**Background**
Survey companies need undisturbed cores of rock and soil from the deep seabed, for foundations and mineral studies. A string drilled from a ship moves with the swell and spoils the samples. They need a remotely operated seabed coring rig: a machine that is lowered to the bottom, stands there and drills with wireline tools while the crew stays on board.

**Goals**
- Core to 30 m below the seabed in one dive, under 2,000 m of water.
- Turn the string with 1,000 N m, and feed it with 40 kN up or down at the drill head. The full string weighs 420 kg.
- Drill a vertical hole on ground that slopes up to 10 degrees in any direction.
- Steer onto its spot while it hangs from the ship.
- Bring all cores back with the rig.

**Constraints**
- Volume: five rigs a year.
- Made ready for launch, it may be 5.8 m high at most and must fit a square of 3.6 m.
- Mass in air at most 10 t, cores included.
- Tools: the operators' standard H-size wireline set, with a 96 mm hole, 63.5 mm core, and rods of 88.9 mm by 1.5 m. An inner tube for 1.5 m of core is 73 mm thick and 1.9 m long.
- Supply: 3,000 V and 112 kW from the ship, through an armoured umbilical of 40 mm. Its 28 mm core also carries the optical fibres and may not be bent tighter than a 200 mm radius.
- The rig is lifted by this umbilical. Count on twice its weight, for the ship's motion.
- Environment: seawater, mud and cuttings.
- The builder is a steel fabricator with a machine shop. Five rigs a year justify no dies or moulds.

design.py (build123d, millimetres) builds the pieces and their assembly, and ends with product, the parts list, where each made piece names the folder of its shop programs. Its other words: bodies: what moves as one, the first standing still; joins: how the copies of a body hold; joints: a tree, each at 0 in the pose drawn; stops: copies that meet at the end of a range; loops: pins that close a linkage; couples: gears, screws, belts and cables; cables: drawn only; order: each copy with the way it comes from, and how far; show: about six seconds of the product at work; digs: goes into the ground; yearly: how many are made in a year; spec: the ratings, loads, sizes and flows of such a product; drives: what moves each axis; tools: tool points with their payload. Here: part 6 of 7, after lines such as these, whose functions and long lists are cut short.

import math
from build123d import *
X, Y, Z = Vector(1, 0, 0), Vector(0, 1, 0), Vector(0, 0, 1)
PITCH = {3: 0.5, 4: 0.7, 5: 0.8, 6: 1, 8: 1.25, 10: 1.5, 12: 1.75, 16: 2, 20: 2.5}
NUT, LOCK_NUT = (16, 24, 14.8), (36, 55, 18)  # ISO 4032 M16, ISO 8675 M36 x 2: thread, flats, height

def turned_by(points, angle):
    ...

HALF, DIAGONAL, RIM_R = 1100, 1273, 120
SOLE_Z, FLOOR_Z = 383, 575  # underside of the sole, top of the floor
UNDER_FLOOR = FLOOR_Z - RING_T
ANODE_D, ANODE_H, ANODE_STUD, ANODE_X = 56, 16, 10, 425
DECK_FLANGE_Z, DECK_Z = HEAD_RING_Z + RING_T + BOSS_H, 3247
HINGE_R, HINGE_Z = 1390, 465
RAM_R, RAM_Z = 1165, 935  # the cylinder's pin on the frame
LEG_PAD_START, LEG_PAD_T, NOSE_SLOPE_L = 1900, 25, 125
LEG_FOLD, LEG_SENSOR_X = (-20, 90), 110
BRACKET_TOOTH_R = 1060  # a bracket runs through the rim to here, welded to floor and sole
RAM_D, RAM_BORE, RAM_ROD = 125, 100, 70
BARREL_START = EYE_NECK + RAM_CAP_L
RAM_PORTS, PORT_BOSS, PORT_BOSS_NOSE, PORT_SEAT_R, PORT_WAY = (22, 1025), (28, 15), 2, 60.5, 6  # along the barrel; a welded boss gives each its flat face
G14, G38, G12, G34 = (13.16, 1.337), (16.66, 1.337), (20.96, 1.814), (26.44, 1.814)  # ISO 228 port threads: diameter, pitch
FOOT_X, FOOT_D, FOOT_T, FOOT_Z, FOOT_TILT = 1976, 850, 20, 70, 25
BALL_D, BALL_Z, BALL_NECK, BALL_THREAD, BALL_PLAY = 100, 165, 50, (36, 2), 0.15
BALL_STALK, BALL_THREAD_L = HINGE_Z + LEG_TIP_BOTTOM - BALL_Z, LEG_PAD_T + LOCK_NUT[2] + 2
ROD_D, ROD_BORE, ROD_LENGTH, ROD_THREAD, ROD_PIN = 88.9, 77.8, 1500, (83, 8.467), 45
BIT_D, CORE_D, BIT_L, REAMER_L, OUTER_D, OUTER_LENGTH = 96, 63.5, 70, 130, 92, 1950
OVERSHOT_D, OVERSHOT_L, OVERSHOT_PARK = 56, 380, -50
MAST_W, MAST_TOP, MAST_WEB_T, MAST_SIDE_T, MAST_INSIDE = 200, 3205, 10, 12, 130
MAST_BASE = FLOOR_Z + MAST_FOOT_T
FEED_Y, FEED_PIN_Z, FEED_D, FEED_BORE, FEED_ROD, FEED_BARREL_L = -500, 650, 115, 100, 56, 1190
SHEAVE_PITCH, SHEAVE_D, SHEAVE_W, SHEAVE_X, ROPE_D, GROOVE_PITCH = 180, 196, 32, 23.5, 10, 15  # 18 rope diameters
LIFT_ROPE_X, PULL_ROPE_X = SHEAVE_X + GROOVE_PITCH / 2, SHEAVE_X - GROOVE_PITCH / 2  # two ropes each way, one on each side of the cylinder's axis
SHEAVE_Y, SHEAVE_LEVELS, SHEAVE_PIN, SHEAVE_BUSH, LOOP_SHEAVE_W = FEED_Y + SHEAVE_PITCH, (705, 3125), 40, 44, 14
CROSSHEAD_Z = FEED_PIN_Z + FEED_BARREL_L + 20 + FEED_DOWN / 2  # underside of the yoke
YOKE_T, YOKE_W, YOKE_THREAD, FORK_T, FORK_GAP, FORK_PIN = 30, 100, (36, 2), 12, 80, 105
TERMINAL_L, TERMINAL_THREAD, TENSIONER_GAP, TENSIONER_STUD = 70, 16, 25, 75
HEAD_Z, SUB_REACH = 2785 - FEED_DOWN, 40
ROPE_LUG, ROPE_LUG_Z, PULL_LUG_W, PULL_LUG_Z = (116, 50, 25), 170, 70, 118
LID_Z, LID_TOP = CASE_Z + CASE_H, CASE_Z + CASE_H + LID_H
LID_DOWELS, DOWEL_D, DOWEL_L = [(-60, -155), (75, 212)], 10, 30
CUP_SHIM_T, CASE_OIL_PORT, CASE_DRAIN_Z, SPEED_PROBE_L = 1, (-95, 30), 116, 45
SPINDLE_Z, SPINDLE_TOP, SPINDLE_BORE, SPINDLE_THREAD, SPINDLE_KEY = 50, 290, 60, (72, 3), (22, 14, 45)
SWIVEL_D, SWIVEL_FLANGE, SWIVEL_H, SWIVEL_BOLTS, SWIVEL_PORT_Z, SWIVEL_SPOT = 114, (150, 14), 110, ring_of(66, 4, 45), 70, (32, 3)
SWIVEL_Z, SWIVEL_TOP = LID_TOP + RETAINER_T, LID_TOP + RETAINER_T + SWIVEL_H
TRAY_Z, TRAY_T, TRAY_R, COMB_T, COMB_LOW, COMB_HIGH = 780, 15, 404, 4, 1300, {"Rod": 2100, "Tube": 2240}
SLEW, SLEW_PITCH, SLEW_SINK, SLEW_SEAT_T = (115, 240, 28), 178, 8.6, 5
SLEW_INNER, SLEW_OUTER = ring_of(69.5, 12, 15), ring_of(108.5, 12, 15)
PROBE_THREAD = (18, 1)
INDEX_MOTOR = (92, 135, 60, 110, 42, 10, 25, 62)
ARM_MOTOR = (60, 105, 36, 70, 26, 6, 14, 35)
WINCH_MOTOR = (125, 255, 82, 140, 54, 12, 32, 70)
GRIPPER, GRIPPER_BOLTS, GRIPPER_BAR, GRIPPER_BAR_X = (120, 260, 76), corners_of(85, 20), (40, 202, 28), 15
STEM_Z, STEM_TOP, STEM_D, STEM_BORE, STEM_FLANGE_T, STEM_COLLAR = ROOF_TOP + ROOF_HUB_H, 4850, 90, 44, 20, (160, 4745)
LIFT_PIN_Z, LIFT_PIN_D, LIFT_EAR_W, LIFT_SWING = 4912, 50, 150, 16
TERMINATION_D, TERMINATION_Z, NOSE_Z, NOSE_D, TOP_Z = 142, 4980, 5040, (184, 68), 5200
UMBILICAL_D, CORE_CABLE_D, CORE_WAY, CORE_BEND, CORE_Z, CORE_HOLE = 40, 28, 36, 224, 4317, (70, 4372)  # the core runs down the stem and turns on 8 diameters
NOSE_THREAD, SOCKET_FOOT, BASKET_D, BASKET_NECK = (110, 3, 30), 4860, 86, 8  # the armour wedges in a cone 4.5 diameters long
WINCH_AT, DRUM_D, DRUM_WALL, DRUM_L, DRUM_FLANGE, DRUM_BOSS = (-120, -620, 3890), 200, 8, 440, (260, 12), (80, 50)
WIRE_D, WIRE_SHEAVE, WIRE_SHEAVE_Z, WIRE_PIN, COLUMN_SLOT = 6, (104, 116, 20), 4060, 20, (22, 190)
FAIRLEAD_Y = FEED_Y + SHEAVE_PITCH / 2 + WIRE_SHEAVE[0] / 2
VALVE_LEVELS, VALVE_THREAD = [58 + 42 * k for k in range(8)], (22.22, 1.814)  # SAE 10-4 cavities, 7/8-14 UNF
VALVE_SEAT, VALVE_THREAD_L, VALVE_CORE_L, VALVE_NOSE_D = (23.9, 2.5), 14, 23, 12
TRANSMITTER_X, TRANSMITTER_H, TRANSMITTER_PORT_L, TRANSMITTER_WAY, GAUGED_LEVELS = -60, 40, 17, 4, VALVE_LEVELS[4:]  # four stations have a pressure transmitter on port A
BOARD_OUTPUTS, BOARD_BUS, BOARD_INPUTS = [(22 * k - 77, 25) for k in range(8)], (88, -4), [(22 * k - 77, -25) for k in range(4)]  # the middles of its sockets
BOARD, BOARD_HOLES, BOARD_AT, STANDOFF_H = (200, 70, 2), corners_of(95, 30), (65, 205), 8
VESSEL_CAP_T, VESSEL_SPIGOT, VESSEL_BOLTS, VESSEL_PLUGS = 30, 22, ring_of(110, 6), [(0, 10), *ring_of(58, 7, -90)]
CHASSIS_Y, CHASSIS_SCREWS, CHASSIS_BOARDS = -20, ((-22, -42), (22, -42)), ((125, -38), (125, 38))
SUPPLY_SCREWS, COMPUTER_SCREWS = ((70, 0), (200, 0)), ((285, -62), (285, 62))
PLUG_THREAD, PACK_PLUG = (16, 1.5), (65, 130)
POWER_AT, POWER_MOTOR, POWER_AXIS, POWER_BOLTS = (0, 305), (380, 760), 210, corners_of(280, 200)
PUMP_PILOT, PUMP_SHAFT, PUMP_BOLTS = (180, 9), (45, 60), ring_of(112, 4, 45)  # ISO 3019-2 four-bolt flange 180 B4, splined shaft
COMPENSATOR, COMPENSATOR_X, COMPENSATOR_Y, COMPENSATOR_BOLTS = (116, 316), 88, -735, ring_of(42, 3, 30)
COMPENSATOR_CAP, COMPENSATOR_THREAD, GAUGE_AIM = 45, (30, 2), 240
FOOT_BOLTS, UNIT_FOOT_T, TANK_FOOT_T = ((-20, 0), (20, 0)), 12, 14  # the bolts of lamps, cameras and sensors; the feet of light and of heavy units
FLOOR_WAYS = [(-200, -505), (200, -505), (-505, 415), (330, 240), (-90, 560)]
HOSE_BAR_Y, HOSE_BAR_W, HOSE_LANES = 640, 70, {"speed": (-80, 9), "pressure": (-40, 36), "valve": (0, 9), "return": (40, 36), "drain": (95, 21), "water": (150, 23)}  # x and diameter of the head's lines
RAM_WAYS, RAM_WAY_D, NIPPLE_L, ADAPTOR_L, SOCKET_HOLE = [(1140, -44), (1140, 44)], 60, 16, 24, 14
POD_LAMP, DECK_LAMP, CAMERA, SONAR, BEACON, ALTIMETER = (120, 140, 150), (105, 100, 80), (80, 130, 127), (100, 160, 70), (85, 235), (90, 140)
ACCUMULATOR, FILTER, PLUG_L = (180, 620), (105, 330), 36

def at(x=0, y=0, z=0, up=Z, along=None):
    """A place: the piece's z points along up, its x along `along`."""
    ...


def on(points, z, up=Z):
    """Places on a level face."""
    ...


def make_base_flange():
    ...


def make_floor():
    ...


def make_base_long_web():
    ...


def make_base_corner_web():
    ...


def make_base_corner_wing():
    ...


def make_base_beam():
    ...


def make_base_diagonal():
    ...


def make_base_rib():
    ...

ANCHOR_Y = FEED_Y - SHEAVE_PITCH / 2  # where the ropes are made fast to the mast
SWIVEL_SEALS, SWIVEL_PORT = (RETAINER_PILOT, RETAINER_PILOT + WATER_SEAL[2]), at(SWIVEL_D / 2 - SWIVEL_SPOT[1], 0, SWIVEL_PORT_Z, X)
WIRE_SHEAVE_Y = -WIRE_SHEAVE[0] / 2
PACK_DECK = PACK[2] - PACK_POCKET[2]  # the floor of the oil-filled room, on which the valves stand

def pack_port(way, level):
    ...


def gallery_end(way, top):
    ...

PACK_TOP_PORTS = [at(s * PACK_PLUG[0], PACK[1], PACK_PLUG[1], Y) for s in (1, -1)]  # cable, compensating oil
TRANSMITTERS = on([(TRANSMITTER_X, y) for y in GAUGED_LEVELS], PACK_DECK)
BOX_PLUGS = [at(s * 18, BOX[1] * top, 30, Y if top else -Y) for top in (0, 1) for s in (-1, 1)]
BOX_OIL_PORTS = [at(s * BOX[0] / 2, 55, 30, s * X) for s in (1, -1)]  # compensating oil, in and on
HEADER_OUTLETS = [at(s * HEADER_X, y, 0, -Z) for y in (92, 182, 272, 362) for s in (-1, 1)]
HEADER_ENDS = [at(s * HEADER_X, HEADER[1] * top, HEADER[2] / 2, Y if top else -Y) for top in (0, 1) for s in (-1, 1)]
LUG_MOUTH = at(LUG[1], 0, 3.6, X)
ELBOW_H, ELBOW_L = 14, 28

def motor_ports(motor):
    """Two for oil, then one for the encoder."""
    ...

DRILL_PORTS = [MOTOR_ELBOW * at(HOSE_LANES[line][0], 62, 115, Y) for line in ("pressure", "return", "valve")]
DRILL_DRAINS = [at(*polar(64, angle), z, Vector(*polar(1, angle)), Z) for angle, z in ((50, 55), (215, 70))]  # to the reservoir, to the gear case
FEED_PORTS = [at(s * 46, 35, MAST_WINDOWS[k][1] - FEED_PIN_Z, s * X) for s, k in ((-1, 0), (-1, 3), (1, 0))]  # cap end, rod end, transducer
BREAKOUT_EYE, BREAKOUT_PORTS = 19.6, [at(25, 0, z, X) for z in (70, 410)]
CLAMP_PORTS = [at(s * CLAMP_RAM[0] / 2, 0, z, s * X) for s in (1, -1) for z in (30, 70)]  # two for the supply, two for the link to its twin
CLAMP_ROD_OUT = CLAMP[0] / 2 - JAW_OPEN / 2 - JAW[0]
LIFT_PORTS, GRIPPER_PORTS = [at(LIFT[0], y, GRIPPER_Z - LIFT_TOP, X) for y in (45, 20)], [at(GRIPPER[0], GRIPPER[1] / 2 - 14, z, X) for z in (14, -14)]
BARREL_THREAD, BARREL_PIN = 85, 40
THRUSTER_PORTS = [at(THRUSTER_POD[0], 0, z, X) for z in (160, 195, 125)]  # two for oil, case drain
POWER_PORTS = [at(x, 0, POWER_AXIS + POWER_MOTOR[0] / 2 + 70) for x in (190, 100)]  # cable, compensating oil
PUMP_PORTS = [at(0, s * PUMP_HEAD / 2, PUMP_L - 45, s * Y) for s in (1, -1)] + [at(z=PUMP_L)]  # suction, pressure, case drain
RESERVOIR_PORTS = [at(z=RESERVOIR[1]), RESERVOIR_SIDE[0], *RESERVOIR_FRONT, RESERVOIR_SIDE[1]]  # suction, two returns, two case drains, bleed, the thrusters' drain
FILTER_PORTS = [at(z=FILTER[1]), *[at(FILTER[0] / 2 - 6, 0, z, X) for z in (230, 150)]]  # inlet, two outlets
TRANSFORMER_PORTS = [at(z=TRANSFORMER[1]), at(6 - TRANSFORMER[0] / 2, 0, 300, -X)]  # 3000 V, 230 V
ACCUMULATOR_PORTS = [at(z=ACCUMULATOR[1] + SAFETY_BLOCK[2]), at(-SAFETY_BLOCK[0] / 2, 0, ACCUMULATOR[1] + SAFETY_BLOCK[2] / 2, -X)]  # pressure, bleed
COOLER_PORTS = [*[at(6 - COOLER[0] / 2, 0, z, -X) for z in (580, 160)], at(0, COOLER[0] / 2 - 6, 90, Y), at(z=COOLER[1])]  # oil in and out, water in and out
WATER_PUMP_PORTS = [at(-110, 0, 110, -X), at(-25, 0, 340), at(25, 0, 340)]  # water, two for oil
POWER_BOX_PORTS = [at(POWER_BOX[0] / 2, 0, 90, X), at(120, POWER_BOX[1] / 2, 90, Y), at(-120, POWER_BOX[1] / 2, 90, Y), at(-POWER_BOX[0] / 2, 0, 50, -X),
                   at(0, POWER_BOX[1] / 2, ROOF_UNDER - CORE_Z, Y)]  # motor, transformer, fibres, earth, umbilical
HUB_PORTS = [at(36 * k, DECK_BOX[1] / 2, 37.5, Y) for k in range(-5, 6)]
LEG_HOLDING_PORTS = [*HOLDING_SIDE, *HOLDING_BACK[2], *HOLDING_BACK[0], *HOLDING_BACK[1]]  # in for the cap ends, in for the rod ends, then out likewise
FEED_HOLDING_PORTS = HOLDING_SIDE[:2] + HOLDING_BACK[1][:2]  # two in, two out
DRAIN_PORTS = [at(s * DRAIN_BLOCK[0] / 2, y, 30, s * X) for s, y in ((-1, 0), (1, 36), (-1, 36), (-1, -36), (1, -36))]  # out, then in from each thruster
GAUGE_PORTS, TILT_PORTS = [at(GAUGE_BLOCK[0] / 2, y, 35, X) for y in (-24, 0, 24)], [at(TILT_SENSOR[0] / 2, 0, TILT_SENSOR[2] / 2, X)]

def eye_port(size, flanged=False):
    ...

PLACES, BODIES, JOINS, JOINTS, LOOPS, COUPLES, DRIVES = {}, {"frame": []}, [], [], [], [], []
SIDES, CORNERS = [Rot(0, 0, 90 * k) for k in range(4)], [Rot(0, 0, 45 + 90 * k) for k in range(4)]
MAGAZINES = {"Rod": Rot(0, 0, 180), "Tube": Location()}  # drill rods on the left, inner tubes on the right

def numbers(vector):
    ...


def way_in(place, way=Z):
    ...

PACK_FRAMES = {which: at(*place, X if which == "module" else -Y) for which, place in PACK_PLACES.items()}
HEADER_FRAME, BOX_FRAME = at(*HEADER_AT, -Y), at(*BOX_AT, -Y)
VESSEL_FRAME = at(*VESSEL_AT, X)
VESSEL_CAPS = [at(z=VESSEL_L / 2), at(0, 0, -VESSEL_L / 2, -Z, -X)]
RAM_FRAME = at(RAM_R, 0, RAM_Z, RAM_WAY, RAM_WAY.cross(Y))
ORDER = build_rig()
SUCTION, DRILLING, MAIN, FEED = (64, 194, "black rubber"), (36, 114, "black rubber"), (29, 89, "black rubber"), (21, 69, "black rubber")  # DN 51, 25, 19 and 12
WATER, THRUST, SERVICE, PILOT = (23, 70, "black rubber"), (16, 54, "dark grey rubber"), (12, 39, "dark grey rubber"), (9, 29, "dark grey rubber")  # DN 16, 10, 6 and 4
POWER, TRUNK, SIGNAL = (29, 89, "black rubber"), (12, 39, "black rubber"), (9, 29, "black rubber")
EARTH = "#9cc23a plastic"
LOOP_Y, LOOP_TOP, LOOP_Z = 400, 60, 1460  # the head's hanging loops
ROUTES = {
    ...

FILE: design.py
    "upper clamp A": "x-440 z1980 y-540 x-100 z620 x-200 z480 x240 y x",
    "upper clamp B": "x180 z1820 y-600 x300 z620 y z540 x420 z460 x",
    "breakout A": "x-620 y-460 z720 y-60 x y380 z380 y300 z500 y",
    "breakout B": "x-20 y-700 x-340 y-560 x-260 z740 y-260 x-440 y160 x-540 y z540 x-620 z460 x",
    "water pump A": "x-420 y-580 x-300 z940 y-240 z740 y320 x z980 y",
    "water pump B": "x-20 y-720 x-200 z1840 y-600 x-300 z720 y340 x z980 y",
    "feed valve A": "x-880 y",
    "feed valve B": "x-440 z2740 y x-600 z",
    "feed A": "y-520 z2560 y-440 z2640 x-100 z y-360 x-180 y",
    "feed B": "y-520 x-100 y-380 z x-180 y",
    "rod magazine A": "x y-360 x-100 z660 y-480 x-220 z y-300 x-920 y",
    "rod magazine B": "x-460 z2760 x-300 z2640 x-100 z620 x-180 z540 x-320 y-360 z380 x-820 y x-920 z",
    "rod arm A": "x-900 z2560 x-980 z2400 x-900 z y-140 x",
    "rod arm B": "x-480 y-380 x-560 z2580 x-460 y-460 z y-120 x",
    "rod gripper A": "x-880 y-320 x-800 y-400 z2580 x-480 z y",

    "rod gripper B": "x-440 y-400 z y",
    "rod lift A": "x-880 y-620 x-720 y-720 z x-460 y",
    "rod lift B": "x-100 y-280 z2520 x-520 y z",
    "tube magazine A": "x-880 y-340 x-100 z620 x-200 y-480 z540 y-380 x220 z y-300 x920 y",
    "tube magazine B": "x-480 y-380 x-100 y-300 z700 x-260 y220 x360 z x920 y",
    "tube arm A": "x-920 z3080 y60 z3200 x920 y160 z x",
    "tube arm B": "x-440 y-580 x-260 z3000 x-120 y-660 x200 y140 z x",
    "tube gripper A": "x-900 z2980 x-100 z3220 x100 z2960 x320 y x520 z",
    "tube gripper B": "x-220 y-640 z2980 x220 y z",
    "tube lift A": "y-200 x540 y280 x620 z3540 y x520 z",
    "tube lift B": "y x580 y280 z3540 y x500 z",
    "thruster 1 A": "y-220 x820 z4020 x y",
    "thruster 1 B": "y x840 z4020 x",
    "thruster 1 drain": "z4080 y x240 z",
    "thruster 2 A": "y-220 x520 z4060 y x",
    "thruster 2 B": "y220 x500 z4040 y x",
    "thruster 2 drain": "z4080 y x-240 z",
    "thruster 3 A": "y-360 x-40 z4020 x y",
    "thruster 3 B": "y220 x560 z4100 x y",
    "thruster 3 drain": "z4140 y x-280 z",
    "thruster 4 A": "y x820 z4020 x",
    "thruster 4 B": "y220 z4020 x560 y x",
    "thruster 4 drain": "z4120 y x280 z",
    "winch A": "y-420 x z",
    "winch B": "y200 x480 y-400 x z",
    "compensator link": "x-260 z3000 x z3060 y",
    "compensator 1": "z940 y-580 x-260 z1840 x-100 z2660 x-160 y-640 x60 y z",
    "compensator 2": "z940 y-560 x-100 z2280 x-220 y x",
    "compensator 3": "z940 y-600 x260 z600 y-480 x z500 x240 y700 z440 x z",
    "compensator 4": "z940 y-660 z1280 y-580 x260 z2800 x320 z3140 x y-900 z",
    "compensator 5": "z4040 x z4180 y",
    "compensator 6": "z4060 x y",
    "motor 3000 V": "x380 y x",
    "transformer 3000 V": "y x",
    "fibres": "x-100 z3840 y100 x-40 z x",
    "230 V": "x-60 y-100 z y",
    "module pack": "x100 y x580 z4060 x",
    "lamp 2": "x-80 z x",
    "lamp 4": "x100 y100 x z",
    "camera 3": "x z",
    "beacon": "x60 y z4380 x",
    "winch encoder": "x-100 z3820 y-460 x y-740 z",
    "junction box": "x-740 y-420 z3600 x-140 z3220 y x",
    "deck hub": "x-700 y-400 z3600 x-140 z3200 y-900 x z",
    "base hub": "x-720 y-100 x-440 y80 z3540 y540 x-120 z540 x-180 z440 x y640 z",
    "lamp 1": "x-700 y-460 x z",
    "lamp 3": "x-700 z3860 y420 x z",
    "camera 2": "x-720 z3880 x z",
    "sonar": "x-700 z3620 y-400 x-160 y x",
    "front pack": "z2600 x y",
    "pressure block": "z2180 x380 y-840 z1900 x z",
    "upper pack": "z3020 x y",
    "deck lamp 1": "y-900 z3100 x-760 y-620 x-920 y-300 z x",
    "deck lamp 2": "y-900 z3100 y-600 x-880 y-320 z3260 x y160 z",
    "deck lamp 3": "y-900 z3100 x760 y-620 x920 y-300 z x",
    "deck lamp 4": "y-900 z3120 y-480 x900 y160 z x",
    "rod arm encoder": "y-880 z3120 x-780 y140 z x",
    "tube arm encoder": "y-900 z3100 y-640 x700 y-420 z y-120 x",
    "drill valve": "y-880 x180 z3160 y-200 z3220 y300 z3284 x y",
    "speed probe": "y-860 x160 z3160 y-180 z3220 y280 z3284 x y",
    "rod magazine encoder": "y360 z460 x-260 y x",
    "tube magazine encoder": "y560 z460 x220 y320 z400 x y",
    "altimeter": "y600 x-60 y z620 x",
    "camera 1": "y660 z460 x-120 z540 y580 z620 x320 y z",
    "feed transducer": "y620 z380 y240 z540 x340 z720 x260 y z",
    "leg 1 sensor": "y680 x620 z420 y z",
    "leg 2 sensor": "y620 z420 x-580 z x",
    "leg 3 sensor": "y380 z420 x-260 z y",
    "leg 4 sensor": "y620 x0 z460 y320 x480 z540 y-300 z y-360 x",
}


def port(place, out=NIPPLE_L, body="frame"):
    """The start of a line, as a list of (body, point, direction) that leads away from its port."""
    return [(body, (place * Pos(0, 0, out)).position, way_in(place))]


def ports(piece, k, places, body="frame"):
    return [port(PLACES[piece][k] * place, NIPPLE_L, body) for place in places]


def via(frame, point, way, body="frame"):
    return [(body, (frame * Pos(point)).position, way_in(frame, Vector(way).normalized()))]


def squared(start, lean=Vector()):
    """Bends a slanted lead round to the nearest main direction, or to the one that it leans to."""
    _, point, way = start[-1]
    axis = max((X, -X, Y, -Y), key=(way + lean).dot)
    return start + via(Location(), [round(v, -1) for v in point + (way + axis) * 25], axis)


def lay(d, finish, *points):
    CABLES.append({"d": d, "finish": finish, "through": [[body, numbers(point), numbers(way)] for body, point, way in points]})


def run(name, kind, start, end):
    """A fixed line from port to port, by its route."""
    corners, goal = [start[-1][1]], end[-1][1]
    for move in ROUTES.get(name, "").split():
        corners.append(Vector([now if letter not in move else far if move.isalpha() else int(move[1:]) for letter, now, far in zip("xyz", corners[-1], goal)]))
    bends = []
    for before, corner, after in zip(corners, corners[1:], corners[2:] + [goal]):
        into, out = (corner - before).normalized(), (after - corner).normalized()
        bends += [("frame", corner - into * kind[1], into), ("frame", corner + out * kind[1], out)]
    lay(kind[0], kind[2], *start, *bends, *[(body, point, -way) for body, point, way in end[::-1]])


def pair(name, kind, starts, ends):
    for letter, start, end in zip("AB", starts, ends):
        run(f"{name} {letter}", kind, start, end)


def valve(which, k):
    return [port(PACK_FRAMES[which] * pack_port(way, VALVE_LEVELS[k]), ADAPTOR_L) for way in "AB"]


def hanging(line, start):
    """From the drill head down through a free loop and up to the bar on the deck."""
    x = HOSE_LANES[line][0]
    return start + via(Location(), (x, LOOP_Y, HEAD_Z + LOOP_TOP), -Z, "carriage") + via(Location(), (x, HOSE_BAR_Y, LOOP_Z), Z) + via(Location(), (x, HOSE_BAR_Y, DECK_Z + 5), Z)


def lay_mains():
    suction, *returns, seepage, pump_seepage, bleed, thruster_seepage = ports("Oil reservoir", 0, RESERVOIR_PORTS)
    hot, cooled, water_in, water_out = ports("Oil cooler", 0, COOLER_PORTS)
    charge, dump = ports("Accumulator", 0, ACCUMULATOR_PORTS)
    inlet, outlet, drain = ports("Main pump", 0, PUMP_PORTS)
    dirty, *clean = ports("Pressure filter", 0, FILTER_PORTS)
    ends, outlets = [[port(HEADER_FRAME * place, ADAPTOR_L) for place in places] for places in (HEADER_ENDS, HEADER_OUTLETS)]
    drill = [hanging(line, start) for line, start in zip(("pressure", "return"), ports("Drill motor", 0, DRILL_PORTS, "carriage"))]
    run("suction", SUCTION, suction, inlet)
    run("pump", DRILLING, outlet, dirty)
    run("drill pressure", DRILLING, clean[1], drill[0])
    run("drill return", DRILLING, hot, drill[1])
    run("cooler", DRILLING, cooled, returns[0])
    leak, room = ports("Drill motor", 0, DRILL_DRAINS, "carriage")
    run("drill drain", FEED, seepage, hanging("drain", leak))
    lay(PILOT[0], PILOT[2], *room, *via(Pos(0, 0, HEAD_Z + LID_TOP), (*CASE_OIL_PORT, ADAPTOR_L), -Z, "carriage"))  # keeps the gear case full, at sea pressure
    run("header pressure", MAIN, clean[0], ends[2])
    run("header return", MAIN, returns[1], ends[1])
    run("accumulator", MAIN, charge, ends[0])
    run("bleed", PILOT, dump, bleed)
    run("case drain", FEED, drain, pump_seepage)
    run("thruster drain", FEED, ports("Drain manifold", 0, DRAIN_PORTS)[0], thruster_seepage)
    for k, which in enumerate(PACK_FRAMES, 1):
        pair(f"{which} pack", MAIN if which == "module" else FEED, outlets[2 * k:], [port(PACK_FRAMES[which] * gallery_end(way, 0), ADAPTOR_L) for way in "PT"])
    pair("gauge", PILOT, outlets, ports("Pressure sensor block", 0, GAUGE_PORTS[::2]))
    swivel = Pos(0, 0, HEAD_Z + SWIVEL_Z + SWIVEL_PORT_Z)
    spout = port(Pos(0, 0, HEAD_Z + SWIVEL_Z) * SWIVEL_PORT, ADAPTOR_L, "carriage") + [point for y in (70, LOOP_Y - 90) for point in via(swivel, (HOSE_LANES["water"][0], y, 0), Y, "carriage")]
    run("cooler water", WATER, ports("Water pump", 0, WATER_PUMP_PORTS)[0], water_in)
    run("water", WATER, water_out, hanging("water", spout))


def under_corner(k, y, z):
    """Inward between a bracket's tooth and the diagonal beam, then round to a main direction."""
    return squared(via(CORNERS[k], (BRACKET_TOOTH_R - 30, y, z), -X), way_in(CORNERS[k], math.copysign(1, y) * Y))


def leg_hose(k, end, side):
    """From an elbow along the barrel, over the pin and down through the floor."""
    ram, body, (x, y), depth = CORNERS[k] * RAM_FRAME, f"barrel {k + 1}", RAM_WAYS[side], UNDER_FLOOR - 10 - SERVICE[1]
    height, mouth = PORT_SEAT_R + PORT_BOSS[1] + ELBOW_H, BARREL_START + RAM_PORTS[end] - ELBOW_L
    along = [mouth - 120, 200] * end + [0]
    points = via(ram, (height, 0, mouth), -Z, body) + [point for z in along for point in via(ram, (RAM_D / 2 + (ELBOW_H if z < RAM_D else 4), -34 * end, z), -Z, body)]
    points += via(CORNERS[k], (RAM_R - 125, y / 2, RAM_Z - 70), -Z) + via(CORNERS[k], (x, y, FLOOR_Z + 50), -Z) + via(CORNERS[k], (x, y, UNDER_FLOOR - 10), -Z)
    return points + via(CORNERS[k], (x - SERVICE[1], y, depth), -X) + under_corner(k, y, depth)


def lay_front_pack():
    holding = ports("Leg holding block", 0, LEG_HOLDING_PORTS)
    for k in range(4):
        pair(f"leg {k + 1} valve", SERVICE, valve("front", k)[::-1], holding[k::4])
        pair(f"leg {k + 1}", SERVICE, holding[k + 8::4], [leg_hose(k, end, end) for end in (0, 1)])
    for k, (name, body) in enumerate((("lower", "frame"), ("upper", "table"))):
        right, left = (ports("Clamp cylinder", 2 * k + side, CLAMP_PORTS, body) for side in (0, 1))
        for reach, ((_, a, way),), ((_, b, _),) in zip((40, 60), right[2:], left[2:]):
            lay(SERVICE[0], SERVICE[2], (body, a, way), (body, a + way * reach - X * 40, -X), (body, b + way * reach + X * 40, -X), (body, b, -way))
        if name == "upper":
            x, y = FLOOR_WAYS[3]
            right = [start + via(Location(), (x - 80, y + 60 - 30 * i, TRAY_Z - 50), X) + via(Location(), (x, y + 15 - 30 * i, UNDER_FLOOR - 10), -Z) for i, start in enumerate(right[:2])]
        pair(f"{name} clamp", SERVICE, valve("front", 4 + k), right[1::-1])
    x, y = FLOOR_WAYS[2]
    loops = [start + via(Location(), (x + s * 70, y - 20, FLOOR_Z + 130), -s * X) + via(Location(), (x + s * 15, y, UNDER_FLOOR - 10), -Z) for s, start in zip((-1, 1), ports("Breakout barrel", 0, BREAKOUT_PORTS, "breakout barrel"))]
    pair("breakout", SERVICE, valve("front", 6), loops[::-1])
    pair("water pump", SERVICE, valve("front", 7), ports("Water pump", 0, WATER_PUMP_PORTS[1:]))


def arm_loops(starts, side, lanes):
    """From the ports at the back of an arm's slide, each in a free loop to its lane beside the arm."""
    ends = [(side.inverse() * Pos(start[0][1])).position for start in starts]
    return [start + via(side, (end.X + 2 * (y - end.Y) / 5, y, end.Z), -X) + via(side, (560, y, end.Z), -X) for start, end, y in zip(starts, ends, lanes)]


def lay_upper_pack():
    holding = ports("Feed holding block", 0, FEED_HOLDING_PORTS)
    pair("feed valve", SERVICE, valve("upper", 0), holding)
    pair("feed", SERVICE, holding[2:], ports("Feed barrel", 0, FEED_PORTS))
    for k, (kind, side) in enumerate(MAGAZINES.items()):
        word = kind.lower()
        pair(f"{word} magazine", SERVICE, valve("upper", 1 + k), ports("Index motor", k, motor_ports(INDEX_MOTOR)))
        pair(f"{word} arm", SERVICE, valve("upper", 3 + k), ports("Arm motor", k, motor_ports(ARM_MOTOR)))
        pair(f"{word} gripper", SERVICE, valve("upper", 5 + k), arm_loops(ports("Gripper body", k, GRIPPER_PORTS, f"{word} arm lift"), side, (220, 220)))
        pair(f"{word} lift", SERVICE, valve(*(("upper", 7), ("module", 5))[k]), arm_loops(ports("Lift body", k, LIFT_PORTS, f"{word} arm"), side, (170, 195)))


def lay_module_pack():
    for k in range(4):
        pair(f"thruster {k + 1}", THRUST, valve("module", k), ports("Thruster", k, THRUSTER_PORTS))
        run(f"thruster {k + 1} drain", THRUST, ports("Thruster", k, THRUSTER_PORTS)[2], ports("Drain manifold", 0, DRAIN_PORTS)[k + 1])
    pair("winch", SERVICE, valve("module", 4), ports("Winch motor", 0, motor_ports(WINCH_MOTOR)))


def lay_compensation():
    packs, box = {which: port(frame * PACK_TOP_PORTS[1], ADAPTOR_L) for which, frame in PACK_FRAMES.items()}, [port(BOX_FRAME * place, ADAPTOR_L) for place in BOX_OIL_PORTS]
    rooms = [box[0], packs["front"], *ports("Sensor hub", 0, HUB_PORTS[-1:]), *ports("Sensor hub", 1, HUB_PORTS[-1:]), *ports("Power motor", 0, POWER_PORTS[1:]), packs["module"]]
    run("compensator link", PILOT, box[1], packs["upper"])
    for k, (place, room) in enumerate(zip(PLACES["Compensator"], rooms), 1):
        run(f"compensator {k}", PILOT, port(place * at(0, 0, -COMPENSATOR[1], -Z), 25), room)


def lay_electrics():
    inner, outer = [[port(VESSEL_FRAME * cap * place, PLUG_L) for place in on(VESSEL_PLUGS, VESSEL_CAP_T)] for cap in VESSEL_CAPS]
    packs = {which: port(frame * PACK_TOP_PORTS[0], PLUG_L) for which, frame in PACK_FRAMES.items()}
    box, (base, deck) = [port(BOX_FRAME * place, PLUG_L) for place in BOX_PLUGS], [ports("Sensor hub", k, HUB_PORTS) for k in (0, 1)]
    motor, primary, fibres, strap, core = ports("Power junction box", 0, POWER_BOX_PORTS)
    high, low = ports("Transformer", 0, TRANSFORMER_PORTS)
    umbilical = [("termination", 0, TOP_Z, -Z), ("termination", 0, LIFT_PIN_Z, -Z), ("frame", 0, STEM_COLLAR[1], -Z), ("frame", 0, CORE_Z + CORE_BEND, -Z), ("frame", CORE_BEND, CORE_Z, Y)]
    lay(CORE_CABLE_D, POWER[2], *[(body, Vector(0, y, z), way) for body, y, z, way in umbilical], ("frame", core[0][1], Y))  # its core, which runs on to the ship
    lay(7, EARTH, *strap, *via(PLACES["Earth lug"][1] * LUG_MOUTH, (0, 0, 0), -Z))
    run("motor 3000 V", POWER, motor, ports("Power motor", 0, POWER_PORTS)[0])
    run("transformer 3000 V", TRUNK, primary, high)
    lamps = [squared(ports("Module lamp", k, [eye_port(POD_LAMP)])[0]) for k in range(4)]
    eyes = [ports("Camera", k, [eye_port(CAMERA)])[0] for k in range(3)]
    sonar, beacon, altimeter = [ports(piece, 0, [at(up=-Z)])[0] for piece in ("Sonar", "Beacon", "Altimeter")]
    winch = ports("Winch motor", 0, motor_ports(WINCH_MOTOR))[2]
    for name, kind, start, end in zip(("fibres", "230 V", "module pack", "lamp 2", "lamp 4", "camera 3", "beacon", "winch encoder"), (SIGNAL, TRUNK, *[SIGNAL] * 6), inner, (fibres, low, packs["module"], lamps[1], lamps[3], eyes[2], beacon, winch)):
        run(name, kind, start, end)
    for name, start, end in zip(("junction box", "deck hub", "base hub", "lamp 1", "lamp 3", "camera 2", "sonar"), outer, (box[3], deck[5], base[5], lamps[0], lamps[2], eyes[1], sonar)):
        run(name, SIGNAL, start, end)
    for name, start, end in zip(("front pack", "pressure block", "upper pack"), box, (packs["front"], ports("Pressure sensor block", 0, GAUGE_PORTS)[1], packs["upper"])):
        run(name, SIGNAL, start, end)
    on_deck = {f"deck lamp {k + 1}": ports("Deck lamp", k, [eye_port(DECK_LAMP, True)])[0] for k in range(4)}
    on_deck |= {f"{kind.lower()} arm encoder": ports("Arm motor", k, motor_ports(ARM_MOTOR))[2] for k, kind in enumerate(MAGAZINES)}
    on_deck |= {"drill valve": hanging("valve", ports("Drill motor", 0, DRILL_PORTS, "carriage")[2]), "speed probe": hanging("speed", port(PLACES["Speed probe"][0], 25, "carriage"))}
    for (name, end), k in zip(on_deck.items(), (0, 1, 9, 8, 2, 7, 6, 4)):
        run(name, SIGNAL, deck[k], end)
    below = {f"{kind.lower()} magazine encoder": port(PLACES["Angle probe"][k], 60) for k, kind in enumerate(MAGAZINES)}
    below |= {"altimeter": altimeter, "camera 1": squared(eyes[0], X), "feed transducer": ports("Feed barrel", 0, FEED_PORTS)[2]}
    for k, corner in enumerate(CORNERS):
        leg, (_, y) = f"leg {k + 1}", RAM_WAYS[1]
        over_hinge = ports("Leg tilt sensor", k, TILT_PORTS, leg)[0] + via(corner, (HINGE_R + LEG_SENSOR_X + 100, y / 4, HINGE_Z), Z, leg) + via(corner, (HINGE_R + 10, y / 2, HINGE_Z + 72), -X, leg)
        below[f"{leg} sensor"] = over_hinge + via(corner, (DIAGONAL - 20, y, HINGE_Z + 14), -X) + under_corner(k, y, HINGE_Z + 14)
    for (name, end), k in zip(below.items(), (2, 8, 6, 7, 4, 9, 0, 1, 3)):
        run(name, SIGNAL, base[k], end)


def lay_inner_wires():
    for frame in PACK_FRAMES.values():
        board = frame * at(*BOARD_AT, PACK_DECK + STANDOFF_H + BOARD[2], Z, Y)
        for y, socket in zip(VALVE_LEVELS, BOARD_OUTPUTS):
            lay(3, "black plastic", *via(frame, (18, y, PACK_DECK + 45), X), *via(board, (*socket, 0), -Z))
        for place, socket in zip(TRANSMITTERS, BOARD_INPUTS):
            over = [point for x in (30, 90) for point in via(frame * place, (x, -21, 60), X)]
            lay(3, "black plastic", *via(frame * place, (0, 0, TRANSMITTER_H), Z), *over, *via(board, (*socket, 0), -Z))
        lay(5, "black plastic", *via(frame * PACK_TOP_PORTS[0], (0, 0, -12), -Z), *via(board, (*BOARD_BUS, 0), -Z))
    tray = PLACES["Vessel chassis"][0]
    inner, outer = [[via(VESSEL_FRAME * cap, (x, y, VESSEL_CAP_T - 12), -Z) + via(VESSEL_FRAME * cap, (x, y, -VESSEL_SPIGOT), -Z) for x, y in VESSEL_PLUGS] for cap in VESSEL_CAPS]
    supply, computer = SUPPLY_SCREWS[1][0] + 15, COMPUTER_SCREWS[0][0] + 45
    lay(6, "black plastic", *inner[1], *via(tray, (0, supply, 30), -Y))
    lay(3, EARTH, *inner[1], *via(PLACES["Earth lug"][0] * LUG_MOUTH, (0, 0, 0), -Z))
    lay(3, "black plastic", *inner[0], *via(tray, (0, computer, -30), -Y))
    for (x, y), loom in zip(CHASSIS_BOARDS, (outer[4], outer[5])):
        board = tray * at(y, x, -STANDOFF_H - BOARD[2], -Z, Y)
        lay(5, "red plastic", *via(tray, (y, supply, 15), Y), *via(tray, (math.copysign(86, y), supply + 12, 0), -Z), *via(tray, (y * 1.6, supply + 10, -30), (-y, 0, 0)), *via(board, (*BOARD_BUS, 0), -Z))
        lay(8, "black plastic", *loom, *via(board, (*BOARD_OUTPUTS[1], 0), -Z))
    lay(4, "red plastic", *via(board, (*BOARD_BUS, 0), Z), *via(tray, (y, computer - 90, -30), Y))


def lay_ropes():
    """The feed ropes are compacted, of grade 2160, and break at 105 kN, 3.7 times their share of the feed's 57 kN; the wireline breaks at 21 kN."""
    r, sheave = SHEAVE_PITCH / 2, CROSSHEAD_Z + YOKE_T + FORK_PIN

    def loop(s):
        return [("crosshead", FEED_Y - r, sheave, -s * Z), ("crosshead", FEED_Y, sheave - s * r, Y), ("crosshead", FEED_Y + r, sheave, s * Z)]

    for s, x, anchor, level, lug in ((1, LIFT_ROPE_X, MAST_TOP - TENSIONER_GAP, SHEAVE_LEVELS[1], ROPE_LUG_Z + ROPE_LUG[2]), (-1, PULL_ROPE_X, MAST_BASE, SHEAVE_LEVELS[0], PULL_LUG_Z)):
        path = [("frame", ANCHOR_Y, anchor - s * TERMINAL_L, -s * Z), *loop(s), ("frame", SHEAVE_Y - r, level, s * Z), ("frame", SHEAVE_Y, level + s * r, Y), ("frame", SHEAVE_Y + r, level, -s * Z),
                ("carriage", SHEAVE_Y + r, HEAD_Z + lug + s * TERMINAL_L, -s * Z)]
        for side in (-1, 1):
            lay(ROPE_D, "zinc steel", *[(body, Vector(side * x, y, z), way) for body, y, z, way in path])
    (_, y, z), drum, pitch = WINCH_AT, (DRUM_D + WIRE_D) / 2, WIRE_SHEAVE[0] / 2
    fall = Vector(0, FEED_Y - r - y - drum, sheave - z).normalized()
    path = [("frame", y - drum, z, Z), ("frame", y, z + drum, Y), ("frame", y + drum, z, fall), ("crosshead", FEED_Y - r, sheave, fall), *loop(1)[1:], ("frame", FAIRLEAD_Y - pitch, WIRE_SHEAVE_Z, Z),
            ("frame", FAIRLEAD_Y, WIRE_SHEAVE_Z + pitch, Y), ("frame", WIRE_SHEAVE_Y, WIRE_SHEAVE_Z + pitch, Y), ("frame", 0, WIRE_SHEAVE_Z, -Z), ("carriage", 0, HEAD_Z + SWIVEL_TOP, -Z),
            ("overshot", 0, HEAD_Z + OVERSHOT_PARK + OVERSHOT_L, -Z)]
    lay(WIRE_D, "stainless steel", *[(body, Vector(0, y, z), way) for body, y, z, way in path])


# Rails. 3000 V, 30 A: from the ship by the umbilical to the power junction box, the 112 kW pump motor (28 A) and the transformer. The ship's
#   contactor, opened by the stop button or the insulation monitor, cuts this rail and with it the pump and all drives; the valves centre and shut the accumulator in, and the brakes and holding valves close.
# Earth: the umbilical's screen, to the junction box and the stud on the roof, and by the cables' third core to the motor, the transformer and the vessel's chassis.
# 230 V, 3 A: from the fused transformer to the supply in the vessel, whose fan carries its heat to the wall. 24 V, 25 A: from that supply's fused outputs to
#   the computer, five node boards and two hubs. One wire is drawn for each loom, and none for the cores inside the boxes and the vessel that only pass through
# Oil, 210 bar, 270 L/min: reservoir, pump, filter, then the drill motor and the header, which feeds the accumulator and the three valve packs. The drill motor's return passes a cooler,
#   where the flushing water takes up to 65 kW; pump and drill motor drain their cases straight to the reservoir, the thrusters' motors by a manifold. For service, the accumulator's safety block shuts it off and bleeds it.
# Drives, each by two 0.4 A coils on its pack's node board, which takes 24 V and RS-485 through the pack's cable and centres the valves when the link is lost:
#   front pack: legs 1 to 4 (through counterbalance valves), lower clamp and upper clamp (held by check valves), breakout, water pump;
#   upper pack: feed (through counterbalance and relief valves), both magazines (their brakes lift with the oil), both arms, both grippers (held by check valves), the rod arm's lift;
#   module pack: thrusters 1 to 4, winch (its brake lifts with the oil), the tube arm's lift. The drill motor's own valve is driven by the deck hub.
# Inputs and lamps. Vessel boards: four lamps (1.7 A each, on paired outputs), winch encoder, depth gauge; computer: two cameras, sonar, beacon; junction box: pressure block;
#   deck hub: four lamps, both arms' absolute encoders, spindle speed, drill motor pressures (torque); base hub: four leg inclinometers, both magazine encoders, feed position and pressures (bit load),
#   altimeter, hole camera (by Ethernet); pack boards: the pressure at the last four valves of each, which tells that a clamp or gripper holds, and the pull on the wireline.
CABLES = []
for lay_lines in (lay_ropes, lay_mains, lay_front_pack, lay_upper_pack, lay_module_pack, lay_compensation, lay_electrics, lay_inner_wires):
    lay_lines()

# Materials, finishes and what is bought

S355, STAINLESS, TOUGH, BRONZE = "structural steel S355", "stainless steel 316", "alloy steel 42CrMo4", "phosphor bronze"
ALLOY, SHEET_ALLOY, ACETAL = "aluminium 6061-T6", "aluminium 5052-H32", "acetal (POM)"
FRAME_GREY, LEG_GREY, DARK_GREY, POD_GREY, WHITE = "#aab5ba paint", "#c9c9c6 paint", "#4c4d4f paint", "#b4b3b0 paint", "#e9e7e1 paint"
BRIGHT, BLACK = "stainless steel", "#2b2b2d paint"


def made(material, finish, *names):
    return {name: {"folder": name.lower().replace(" ", "_"), "material": material, "finish": finish} for name in names}


def bought(name, material, finish, kg, *threads):
    return {"bought": name, "material": material, "finish": finish, "grams": round(1000 * kg, 1), **({"threads": list(threads)} if threads else {})}


def thread(male, size, start, end):
    d, pitch = size if isinstance(size, tuple) else (size, PITCH[size])
    return {"male": male, "d": d, "pitch": pitch, **{key: list(p) if isinstance(p, tuple) else [0, 0, p] for key, p in (("from", start), ("to", end))}}


def tapped_holes(d, points, start, end):
    return [thread(False, d, (x, y, start), (x, y, end)) for x, y in points]


def unit(name, *parts):
    """The pieces of one bought unit, each as (piece, material, finish, kg, threads ...)."""
    return {part[0]: bought(name, *part[1:]) for part in parts}


FOOT_THREADS, CAN_THREADS = (tapped_holes(8, turned_by(FOOT_BOLTS, 90), 0, depth) for depth in (UNIT_FOOT_T, 16))
PIECES = {
    **made(S355, FRAME_GREY, "Floor", "Base flange", "Deck flange", "Base long web", "Base corner web", "Base corner wing", "Pin boss", "Keeper lug", "Base beam", "Base diagonal", "Base rib", "Base skid", "Bolt boss", "Leg bracket", "Bracket rib", "Bracket ledge",
           "Cage foot ring", "Cage head ring", "Post", "Knee brace", "Rung", "Ladder post", "Ladder bar", "Ladder top bar", "Ladder foot", "Front shelf", "Shelf rail", "Compensator hanger", "Upper shelf",
           "Shelf fascia", "Shelf apron", "Arm bed", "Side bearer", "Inner bearer", "Deck top", "Deck long web", "Deck corner web", "Deck diagonal", "Deck spoke", "Deck rib", "Deck lug", "Clamp pedestal", "Clamp table"),
    **made(S355, LEG_GREY, "Leg side", "Leg doubler", "Leg top", "Leg bottom", "Leg nose", "Leg brow", "Leg pad", "Hinge boss", "Neck gusset"),
    **made(S355, "#3a3a3c paint", "Cylinder barrel", "Cylinder head", "Port boss", "Cylinder cap", "Cylinder eye", "Gland cover"),
    **made(S355, DARK_GREY, "Foot disc", "Foot rib", "Foot spike", "Foot stud", "Foot socket", "Socket cap", "Mast web", "Mast side", "Mast foot", "Mast cap", "Feed stop", "Crosshead yoke", "Crosshead cheek", "Carriage plate",
           "Carriage cheek", "Rope lug", "Pull lug", "Finger", "Clamp body", "Clamp lid", "Neck", "Neck flange", "Neck beam"),
    **made(S355, "nickel", "Rod eye"),
    **made(STAINLESS, "chrome", "Cylinder rod"),
    **made(TOUGH, "nickel", "Bracket pin", "Leg pin", "Mast pin", "Crosshead pin", "Lift pin", "Wireline pin", "Fairlead pin", "Feed sheave", "Ball stud", "Spindle"),
    **made(STAINLESS, BRIGHT, "Large pin cap", "Pin keeper", "Medium pin cap", "Small pin cap", "Mast rail", "Crosshead rail", "Insert shim", "Bearing shim", "Slew seat",
           "Table shim", "Index pinion", "Arm guide", "Drum stub", "Wireline sheave", "Vessel saddle", "Termination socket"),
    **made(S355, "#6d6b68 paint", "Magazine flange", "Rod magazine tube", "Tube magazine tube", "Magazine tray", "Rod pocket ring", "Tube pocket ring", "Keeper ring", "Rod comb", "Tube comb"),
    **made(S355, POD_GREY, "Module floor", "Module roof", "Module post", "Module skid", "Skid pad", "Column side", "Column face", "Window frame", "Corner panel", "Roof gusset", "Roof lug", "Lug cheek", "Roof hub", "Ring carrier",
           "Thruster stand", "Winch motor cheek", "Winch idle cheek", "Winch bar", "Fairlead cheek"),
    **made(STAINLESS, POD_GREY, "Guard mesh", "Termination nose"),
    **made(S355, WHITE, "Lift stem", "Stem flange", "Stem collar", "Stem gusset", "Lift ear"),
    **made(STAINLESS, WHITE, "Guard frame", "Winch drum", "Drum divider", "Drum drive hub", "Drum idle hub"),
    **made(BRONZE, "bronze", "Piston", "Guide block", "Crosshead shoe", "Loop sheave", "Seal retainer", "Water swivel", "Index wheel"),
    **made(BRONZE, "#3a3a3c paint", "Gland"),
    **made(TOUGH, "blackened steel", "Spindle gear", "Drive pinion", "Clamp jaw", "Rod insert", "Tube insert"),
    **made(ALLOY, "dark grey anodised aluminium", "Gear case", "Gear lid", "Arm inner end", "Arm motor end", "Arm slide", "Vessel tube", "Vessel cap"),
    **made(ALLOY, WHITE, "Valve block", "Pack lid", "Junction box", "Box lid", "Header face"),
    **made(ALLOY, "#7a4028 paint", "Header", "Compensator cap"),
    **made(SHEET_ALLOY, "aluminium", "Vessel chassis"),
    **made(ACETAL, "black plastic", "Cylinder spacer", "Short spacer", "Middle spacer"),
    **made(ACETAL, "#dddcd8 plastic", "Guard ring"),
    **made("acrylic", "#9a5a3c plastic", "Pack pane", "Box pane"),
    **made("rubber NBR", "black rubber", "Pack gasket", "Box gasket", "Rod lip", "Tube lip"),
    **made("FR4", "green", "Node board"),
    # Screws, bolts and nuts are of class A4-80, set with thread locker; those in acetal and on the boards are set dry
    **{name: {"bought": name.replace("Screw", "ISO4762").replace("Bolt", "ISO4017"), "material": STAINLESS, "finish": BRIGHT} for name in PLACES if name.startswith(("Screw M", "Bolt M"))},
    **{name: {"bought": name.replace("Grommet", "rubber edge grommet, hole x plate"), "material": "rubber NBR", "finish": "black rubber"} for name in PLACES if name.startswith("Grommet")},
    "Nut M16": {"bought": "ISO4032 M16", "material": STAINLESS, "finish": BRIGHT},
    "Set screw": {"bought": "ISO4026 M8x10", "material": STAINLESS},
    "Dowel": {"bought": f"ISO2338 {DOWEL_D}x{DOWEL_L}"},
    "Magnet": {"bought": "MAGNET 10x3"},
    "Gland O-ring": {"bought": "ORING 95x5", "material": "rubber NBR"},
    "Vessel O-ring": {"bought": "ORING 192x5", "material": "rubber NBR"},
    "Shoulder screw": bought("shoulder screw ISO 7379 20 x 30, M16", "duplex stainless steel", BRIGHT, 0.17, thread(True, 16, -30, -52)),
    "Lock nut": bought("thin nut ISO 8675 M36x2", STAINLESS, BRIGHT, 0.23, thread(False, BALL_THREAD, 0, LOCK_NUT[2])),
    "Large bonded seal": bought("bonded seal M20, 20.7 x 28 x 1.5", "steel", "zinc steel", 0.003),
    "Small bonded seal": bought("bonded seal M6, 6.7 x 11 x 1", STAINLESS, BRIGHT, 0.0005),
    "Earth lug": bought("crimp ring terminal M6", "tinned copper", "tin", 0.004),
    "Standoff": bought("male-female hexagon standoff M3 x 8 + 6", "brass", "brass", 0.002, thread(True, 3, 0, -6), thread(False, 3, STANDOFF_H, 2)),
    "Spindle key": bought("parallel key DIN6885 A 22 x 14 x 45", "steel C45", "steel", 0.1),
    "Pin bush": bought("wrapped composite bush 60 x 65 x 40, bronze backed", "bronze with PTFE lining", "bronze", 0.16),
    "Drum bush": bought("wrapped composite bush 40 x 44 x 40, bronze backed", "bronze with PTFE lining", "bronze", 0.085),
    "Sheave bush": bought("wrapped composite bush 40 x 44 x 32, bronze backed", "bronze with PTFE lining", "bronze", 0.068),
    "Guide bush": bought("wrapped composite bush 30 x 34 x 30, bronze backed", "bronze with PTFE lining", "bronze", 0.05),
    "Wireline bush": bought("wrapped composite bush 20 x 23 x 20, bronze backed", "bronze with PTFE lining", "bronze", 0.017),
    "Lead screw bush": bought("flanged composite bush 16 x 18 x 17, bronze backed", "bronze with PTFE lining", "bronze", 0.009),
    "Lead screw head bush": bought("flanged composite bush 32 x 36 x 16, bronze backed", "bronze with PTFE lining", "bronze", 0.036),
    "Slide pad": bought("composite slide strip 20 x 70 x 2, bronze backed", "bronze with PTFE lining", "bronze", 0.022),
    "Armour cone": bought("socketing resin, poured round the umbilical's broomed armour", "polyester resin", "dark grey plastic", 1.3),
    "Expander plug": bought("ball expander plug 10 mm, 350 bar", STAINLESS, BRIGHT, 0.006),
    "Pressure transmitter": bought("pressure transmitter G1/4, 400 bar, 24 V, 4-20 mA", STAINLESS, BRIGHT, 0.06, thread(True, G14, 0, -11)),
    "Rod seal": bought("hydraulic rod seal 70 x 85 x 10, polyurethane u-cup, 400 bar", "polyurethane rubber", "blue rubber", 0.018),
    "Piston seal": bought("hydraulic piston seal 85 x 100 x 10, polyurethane u-cup, 400 bar", "polyurethane rubber", "blue rubber", 0.021),
    "Wiper": bought("rod wiper seal 70 x 80 x 7", "rubber NBR", "black rubber", 0.02),
    "Oil seal": bought("rotary pressure seal 90 x 110 x 12, 5 bar, nbr", "rubber NBR", "black rubber", 0.08),
    "Water seal": bought("rotary pressure seal 80 x 100 x 10, 15 bar, nbr", "rubber NBR", "black rubber", 0.06),
    **unit("taper roller bearing 30218, 90 x 160 x 32.5", ("Spindle bearing cup", "bearing steel", "ground steel", 0.825), ("Spindle bearing cone", "bearing steel", "ground steel", 1.675)),
    **unit("deep groove ball bearing 6011, 55 x 90 x 18", ("Pinion bearing outer ring", "bearing steel", "ground steel", 0.18), ("Pinion bearing inner ring", "bearing steel", "ground steel", 0.21)),
    **unit("bolted crossed roller bearing 115 x 240 x 28, sealed, stainless, static 135 kN", ("Slewing bearing outer ring", "stainless bearing steel", "ground steel", 3.97),
           ("Slewing bearing inner ring", "stainless bearing steel", "ground steel", 2.83, *tapped_holes(8, SLEW_INNER, SLEW[2], 0))),
    **unit("orbital hydraulic motor 100 cm3 with spring brake and cross-port relief valves, 25 mm keyed shaft", ("Index motor", "cast iron", BLACK, 6), ("Index motor shaft", "steel", "steel", 0.4)),

    **unit("orbital hydraulic motor 8 cm3 with multi-turn absolute encoder and cross-port relief valves, 14 mm keyed shaft", ("Arm motor", "cast iron", BLACK, 2), ("Arm motor shaft", "steel", "steel", 0.1)),
    **unit("orbital hydraulic motor 315 cm3 with spring brake, encoder and cross-port relief valves, 32 mm keyed shaft", ("Winch motor", "cast iron", BLACK, 20), ("Winch motor shaft", "steel", "steel", 0.7)),
    **unit("bent-axis piston motor 107 cm3, SAE C, 210 bar, 2240 rpm, with flanged proportional valve 24 V and two pressure transmitters", ("Drill motor", "cast iron", BLACK, 27), ("Drill motor shaft", "steel", "steel", 0.7)),
    **unit("hydraulic cylinder 100/56 x 1030 with position transducer and two pressure transmitters, 210 bar", ("Feed barrel", "steel", BLACK, 30),
           ("Feed rod", "stainless steel, hard chromed", "chrome", 25, thread(True, YOKE_THREAD, 0, YOKE_T))),
    **unit("hydraulic cylinder 40/25 x 340, eye ends for 20 mm pins, 210 bar, with a relief valve on its cap end", ("Breakout barrel", "steel", BLACK, 3.3), ("Breakout rod", "stainless steel, hard chromed", "chrome", 2)),
    **unit("hydraulic block cylinder 63/28 x 20 with pilot-operated check valve, 210 bar", ("Clamp cylinder", "steel", BLACK, 3.2), ("Clamp cylinder rod", "stainless steel, hard chromed", "chrome", 1, thread(True, 20, -CLAMP_ROD_OUT, -CLAMP_ROD_OUT - 25))),
    **unit("trapezoidal lead screw Tr24x5 with machined ends and flanged nut", ("Lead screw", STAINLESS, BRIGHT, 2.4), ("Lead nut", "bronze", "bronze", 0.4)),
    **unit("hydraulic parallel gripper cylinder with long rack synchronised slides and pilot-operated check valve, 3 kN at 210 bar with 300 mm fingers, 2 x 16 mm",
           ("Gripper body", "aluminium", BLACK, 6, *[thread(False, 8, (GRIPPER[0], y, z), (GRIPPER[0] - 20, y, z)) for y, z in GRIPPER_BOLTS]), ("Gripper slide", "hardened stainless steel", BRIGHT, 3.3)),
    **unit("hydraulic slide cylinder 16 x 15 with guided table and pilot-operated check valve, 210 bar, 300 N m", ("Lift body", "aluminium", BLACK, 3.2), ("Lift table", STAINLESS, BRIGHT, 4.3)),
    **unit("hydraulic ducted thruster 300 mm, 22 cm3 piston motor", ("Thruster", "aluminium", "#d8d8d4 paint", 16), ("Propeller", "aluminium", BLACK, 2.5)),
    "Compensator": bought("oil compensator 1.5 L, 0.7 bar, filled, with M30x2 stud", "acetal", "#2b2b2d plastic", 3.4, thread(True, COMPENSATOR_THREAD, -COMPENSATOR_CAP, -15)),
    "Compensator gauge": bought("bond-on magnetic level indicator", "PVC", "#f2e41e plastic", 0.15),
    "Drill rod": bought("HQ wireline drill rod 88.9 x 77.8 x 1500", "alloy steel", "#8a8783 paint", 17.2),
    "Inner tube": bought("HQ wireline inner tube assembly for 1.5 m of core, with latch head, bearings and core catcher", "alloy steel", "#8a8783 paint", 15),
    "Outer tube": bought("HQ core barrel outer tube with locking coupling and landing ring", "alloy steel", "#55565a paint", 26, thread(False, ROD_THREAD, 0, -ROD_PIN - 2),
                         thread(True, (BARREL_THREAD, 5.08), BIT_L + REAMER_L - OUTER_LENGTH, BIT_L + REAMER_L - OUTER_LENGTH - BARREL_PIN)),
    "Reaming shell": bought("HQ diamond reaming shell", "alloy steel", "steel", 2, thread(False, (BARREL_THREAD, 5.08), REAMER_L, REAMER_L - BARREL_PIN - 2), thread(True, (BARREL_THREAD, 5.08), 0, -BARREL_PIN)),
    "Core bit": bought("HQ diamond core bit 96 x 63.5", "steel with diamond matrix", "#b08d3c paint", 1.1, thread(False, (BARREL_THREAD, 5.08), BIT_L, BIT_L - BARREL_PIN - 2)),
    "Saver sub": bought("saver sub, M72x3 pin to HQ pin", "alloy steel", "blackened steel", 3.9, thread(True, ROD_THREAD, -SUB_REACH, -SUB_REACH - ROD_PIN), thread(True, SPINDLE_THREAD, SPINDLE_Z, SPINDLE_Z + 38)),
    "Overshot": bought("H-size wireline overshot, self-releasing, with sinker bar, swivel and shear pin", STAINLESS, BRIGHT, 6.1),
    "Rope terminal": bought("swaged rope terminal M16 for 10 mm rope", "duplex stainless steel", BRIGHT, 0.2, thread(True, TERMINAL_THREAD, 0, -20)),
    "Rope stud": bought("swaged adjusting stud M16 x 75 for 10 mm rope", "duplex stainless steel", BRIGHT, 0.3, thread(True, TERMINAL_THREAD, 0, -TENSIONER_STUD)),
    "Anode": bought("zinc disc anode with M10 stud", "zinc", "#c4c8c9 paint", 0.25, thread(True, ANODE_STUD, 0, -ANODE_STUD)),
    "Wireline gland": bought("flow bush G1/4 for 6 mm rope", STAINLESS, BRIGHT, 0.03, thread(True, G14, 0, -11)),
    "Small adaptor": bought("hydraulic hose adaptor G1/4", STAINLESS, BRIGHT, 0.035, thread(True, G14, 0, -11)),
    "Medium adaptor": bought("hydraulic hose adaptor G1/2", STAINLESS, BRIGHT, 0.08, thread(True, G12, 0, -11)),
    "Large adaptor": bought("hydraulic hose adaptor G3/4", STAINLESS, BRIGHT, 0.12, thread(True, G34, 0, -11)),
    "Small plug": bought("screw plug DIN 908 G1/4 with seal", STAINLESS, "blackened steel", 0.02, thread(True, G14, 0, -11)),
    "Medium plug": bought("screw plug DIN 908 G1/2 with seal", STAINLESS, "blackened steel", 0.05, thread(True, G12, 0, -11)),
    "Large plug": bought("screw plug DIN 908 G3/4 with seal", STAINLESS, "blackened steel", 0.08, thread(True, G34, 0, -11)),
    "Port elbow": bought("hydraulic banjo elbow G3/8 with hose-burst valve", STAINLESS, BLACK, 0.11, thread(True, G38, 0, -11)),
    "Valve cartridge": bought("proportional 4/3 cartridge valve, SAE 10-4, two coils 24 V 0.4 A, 40 L/min, 250 bar", "steel", BLACK, 0.55, thread(True, VALVE_THREAD, -VALVE_SEAT[1], -11)),
    "Leg holding block": bought("block of four double counterbalance valves, 250 bar", "aluminium", BLACK, 9),
    "Feed holding block": bought("block with a double counterbalance valve and two port relief valves, 250 bar", "aluminium", BLACK, 9),
    "Pressure sensor block": bought("subsea pressure transmitter block, 4 x 400 bar, 24 V, 4-20 mA", STAINLESS, DARK_GREY, 1.6, *CAN_THREADS),
    "Drain manifold": bought("hydraulic manifold block, five ways, with fitted hose nipples: one DN 12, four DN 10", "aluminium", BLACK, 1.1, *CAN_THREADS),
    "Oil reservoir": bought("compensated oil reservoir 80 L, filled", "aluminium", DARK_GREY, 125),
    "Accumulator": bought("piston accumulator 10 L, 250 bar, with safety block: shut-off, relief and bleed valves", "steel", BLACK, 58),
    "Oil cooler": bought("shell and tube seawater oil cooler 70 kW, 270 L/min of oil, 15 bar", "cupronickel", DARK_GREY, 26),
    "Water pump": bought("seawater flushing pump 100 L/min 12 bar with hydraulic motor", STAINLESS, DARK_GREY, 60),
    "Power motor": bought("oil-filled subsea induction motor 112 kW 3000 V 28 A", "aluminium", BLACK, 390, *[thread(False, 16, (-POWER_MOTOR[1] / 2, y, POWER_AXIS + z), (30 - POWER_MOTOR[1] / 2, y, POWER_AXIS + z)) for y, z in PUMP_BOLTS]),
    "Main pump": bought("pressure-compensated axial piston pump 150 cm3 with relief valve, 270 L/min at 210 bar", "cast iron", BLACK, 56),
    "Pressure filter": bought("pressure filter 300 L/min, 250 bar", "steel", DARK_GREY, 17),
    "Transformer": bought("oil-filled subsea transformer 3000 V to 230 V, 5 kVA, with fuses and its own compensator", "aluminium", BLACK, 95),
    "Power junction box": bought("oil-filled high-voltage and fibre junction box, 3000 V, with its own compensator", "aluminium", DARK_GREY, 22),
    "Sensor hub": bought("oil-filled sensor and lamp hub, 24 V 12 A, Ethernet and RS-485, ten ways", "aluminium", "#55565a paint", 8),
    "Power supply": bought("modular power supply 230 V to 24 V 25 A, 600 W, with fan, fuse and fused outputs", "aluminium", "aluminium", 1),
    "Computer": bought("embedded computer with fibre multiplexer, Ethernet switch and attitude sensor, 24 V 30 W", "aluminium", "black anodised aluminium", 0.6),
    "Terminal strip": bought("terminal strip 12 ways", "nylon", "white plastic", 0.06),
    "Bulkhead connector": bought("subsea bulkhead connector M16x1.5, 300 bar", STAINLESS, "black rubber", 0.09, thread(True, PLUG_THREAD, 0, -12)),
    "Depth gauge": bought("depth gauge 250 bar, 24 V, M16x1.5", STAINLESS, BRIGHT, 0.2, thread(True, PLUG_THREAD, 0, -12)),
    "Angle probe": bought("subsea magnetic absolute encoder M18x1, 24 V", STAINLESS, BRIGHT, 0.25, thread(True, PROBE_THREAD, 0, -38)),
    "Speed probe": bought("subsea gear tooth speed sensor M18x1, 24 V", STAINLESS, BRIGHT, 0.2, thread(True, PROBE_THREAD, 0, -SPEED_PROBE_L)),
    "Leg tilt sensor": bought("subsea inclinometer 24 V, 4-20 mA", STAINLESS, BLACK, 0.4, *CAN_THREADS),
    "Module lamp": bought("subsea LED lamp 24 V 40 W, dimmable", "aluminium", "#f0b429 paint", 3, *FOOT_THREADS),
    "Deck lamp": bought("subsea LED lamp 24 V 40 W, dimmable, on a deck foot", "aluminium", DARK_GREY, 2.4),
    "Camera": bought("subsea HD camera 24 V 6 W, Ethernet", "aluminium", BLACK, 1.4, *FOOT_THREADS),
    "Sonar": bought("scanning sonar head 24 V 10 W", "aluminium", DARK_GREY, 3, *CAN_THREADS),
    "Beacon": bought("acoustic positioning beacon 24 V 5 W", "aluminium", DARK_GREY, 2.6, *CAN_THREADS),
    "Altimeter": bought("acoustic altimeter 24 V 3 W", "aluminium", BLACK, 1.5, *CAN_THREADS),
}
PIECES["Power supply"]["threads"] = tapped_holes(4, SUPPLY_HOLES := [(x - sum(u for u, _ in SUPPLY_SCREWS) / 2, y) for x, y in SUPPLY_SCREWS], 0, 8)
PIECES["Ball stud"]["threads"] = [thread(True, BALL_THREAD, BALL_STALK + 4, BALL_STALK + BALL_THREAD_L)]
PIECES["Leg pad"]["threads"] = tapped_holes(BALL_THREAD, [(FOOT_X - LEG_PAD_START, 0)], 0, LEG_PAD_T)
PIECES["Termination socket"]["threads"] = [thread(False, NOSE_THREAD[:2], NOSE_Z, NOSE_Z - NOSE_THREAD[2] - 2)]
PIECES["Termination nose"]["threads"] = [thread(True, NOSE_THREAD[:2], -6, -NOSE_THREAD[2])]


def copies(piece, part):
    return [place * part for place in PLACES[piece]]


if __name__ == "__main__":
    assembly = Compound(children=[
        *copies("Floor", make_floor()),  # Floor
        *copies("Base beam", make_base_beam()),  # Base beam
        *copies("Base diagonal", make_base_diagonal()),  # Base diagonal
        *copies("Base long web", make_base_long_web()),  # Base long web
        *copies("Base corner web", make_base_corner_web()),  # Base corner web
        *copies("Base corner wing", make_base_corner_wing()),  # Base corner wing
        *copies("Base rib", make_base_rib()),  # Base rib
        *copies("Base flange", make_base_flange()),  # Base flange
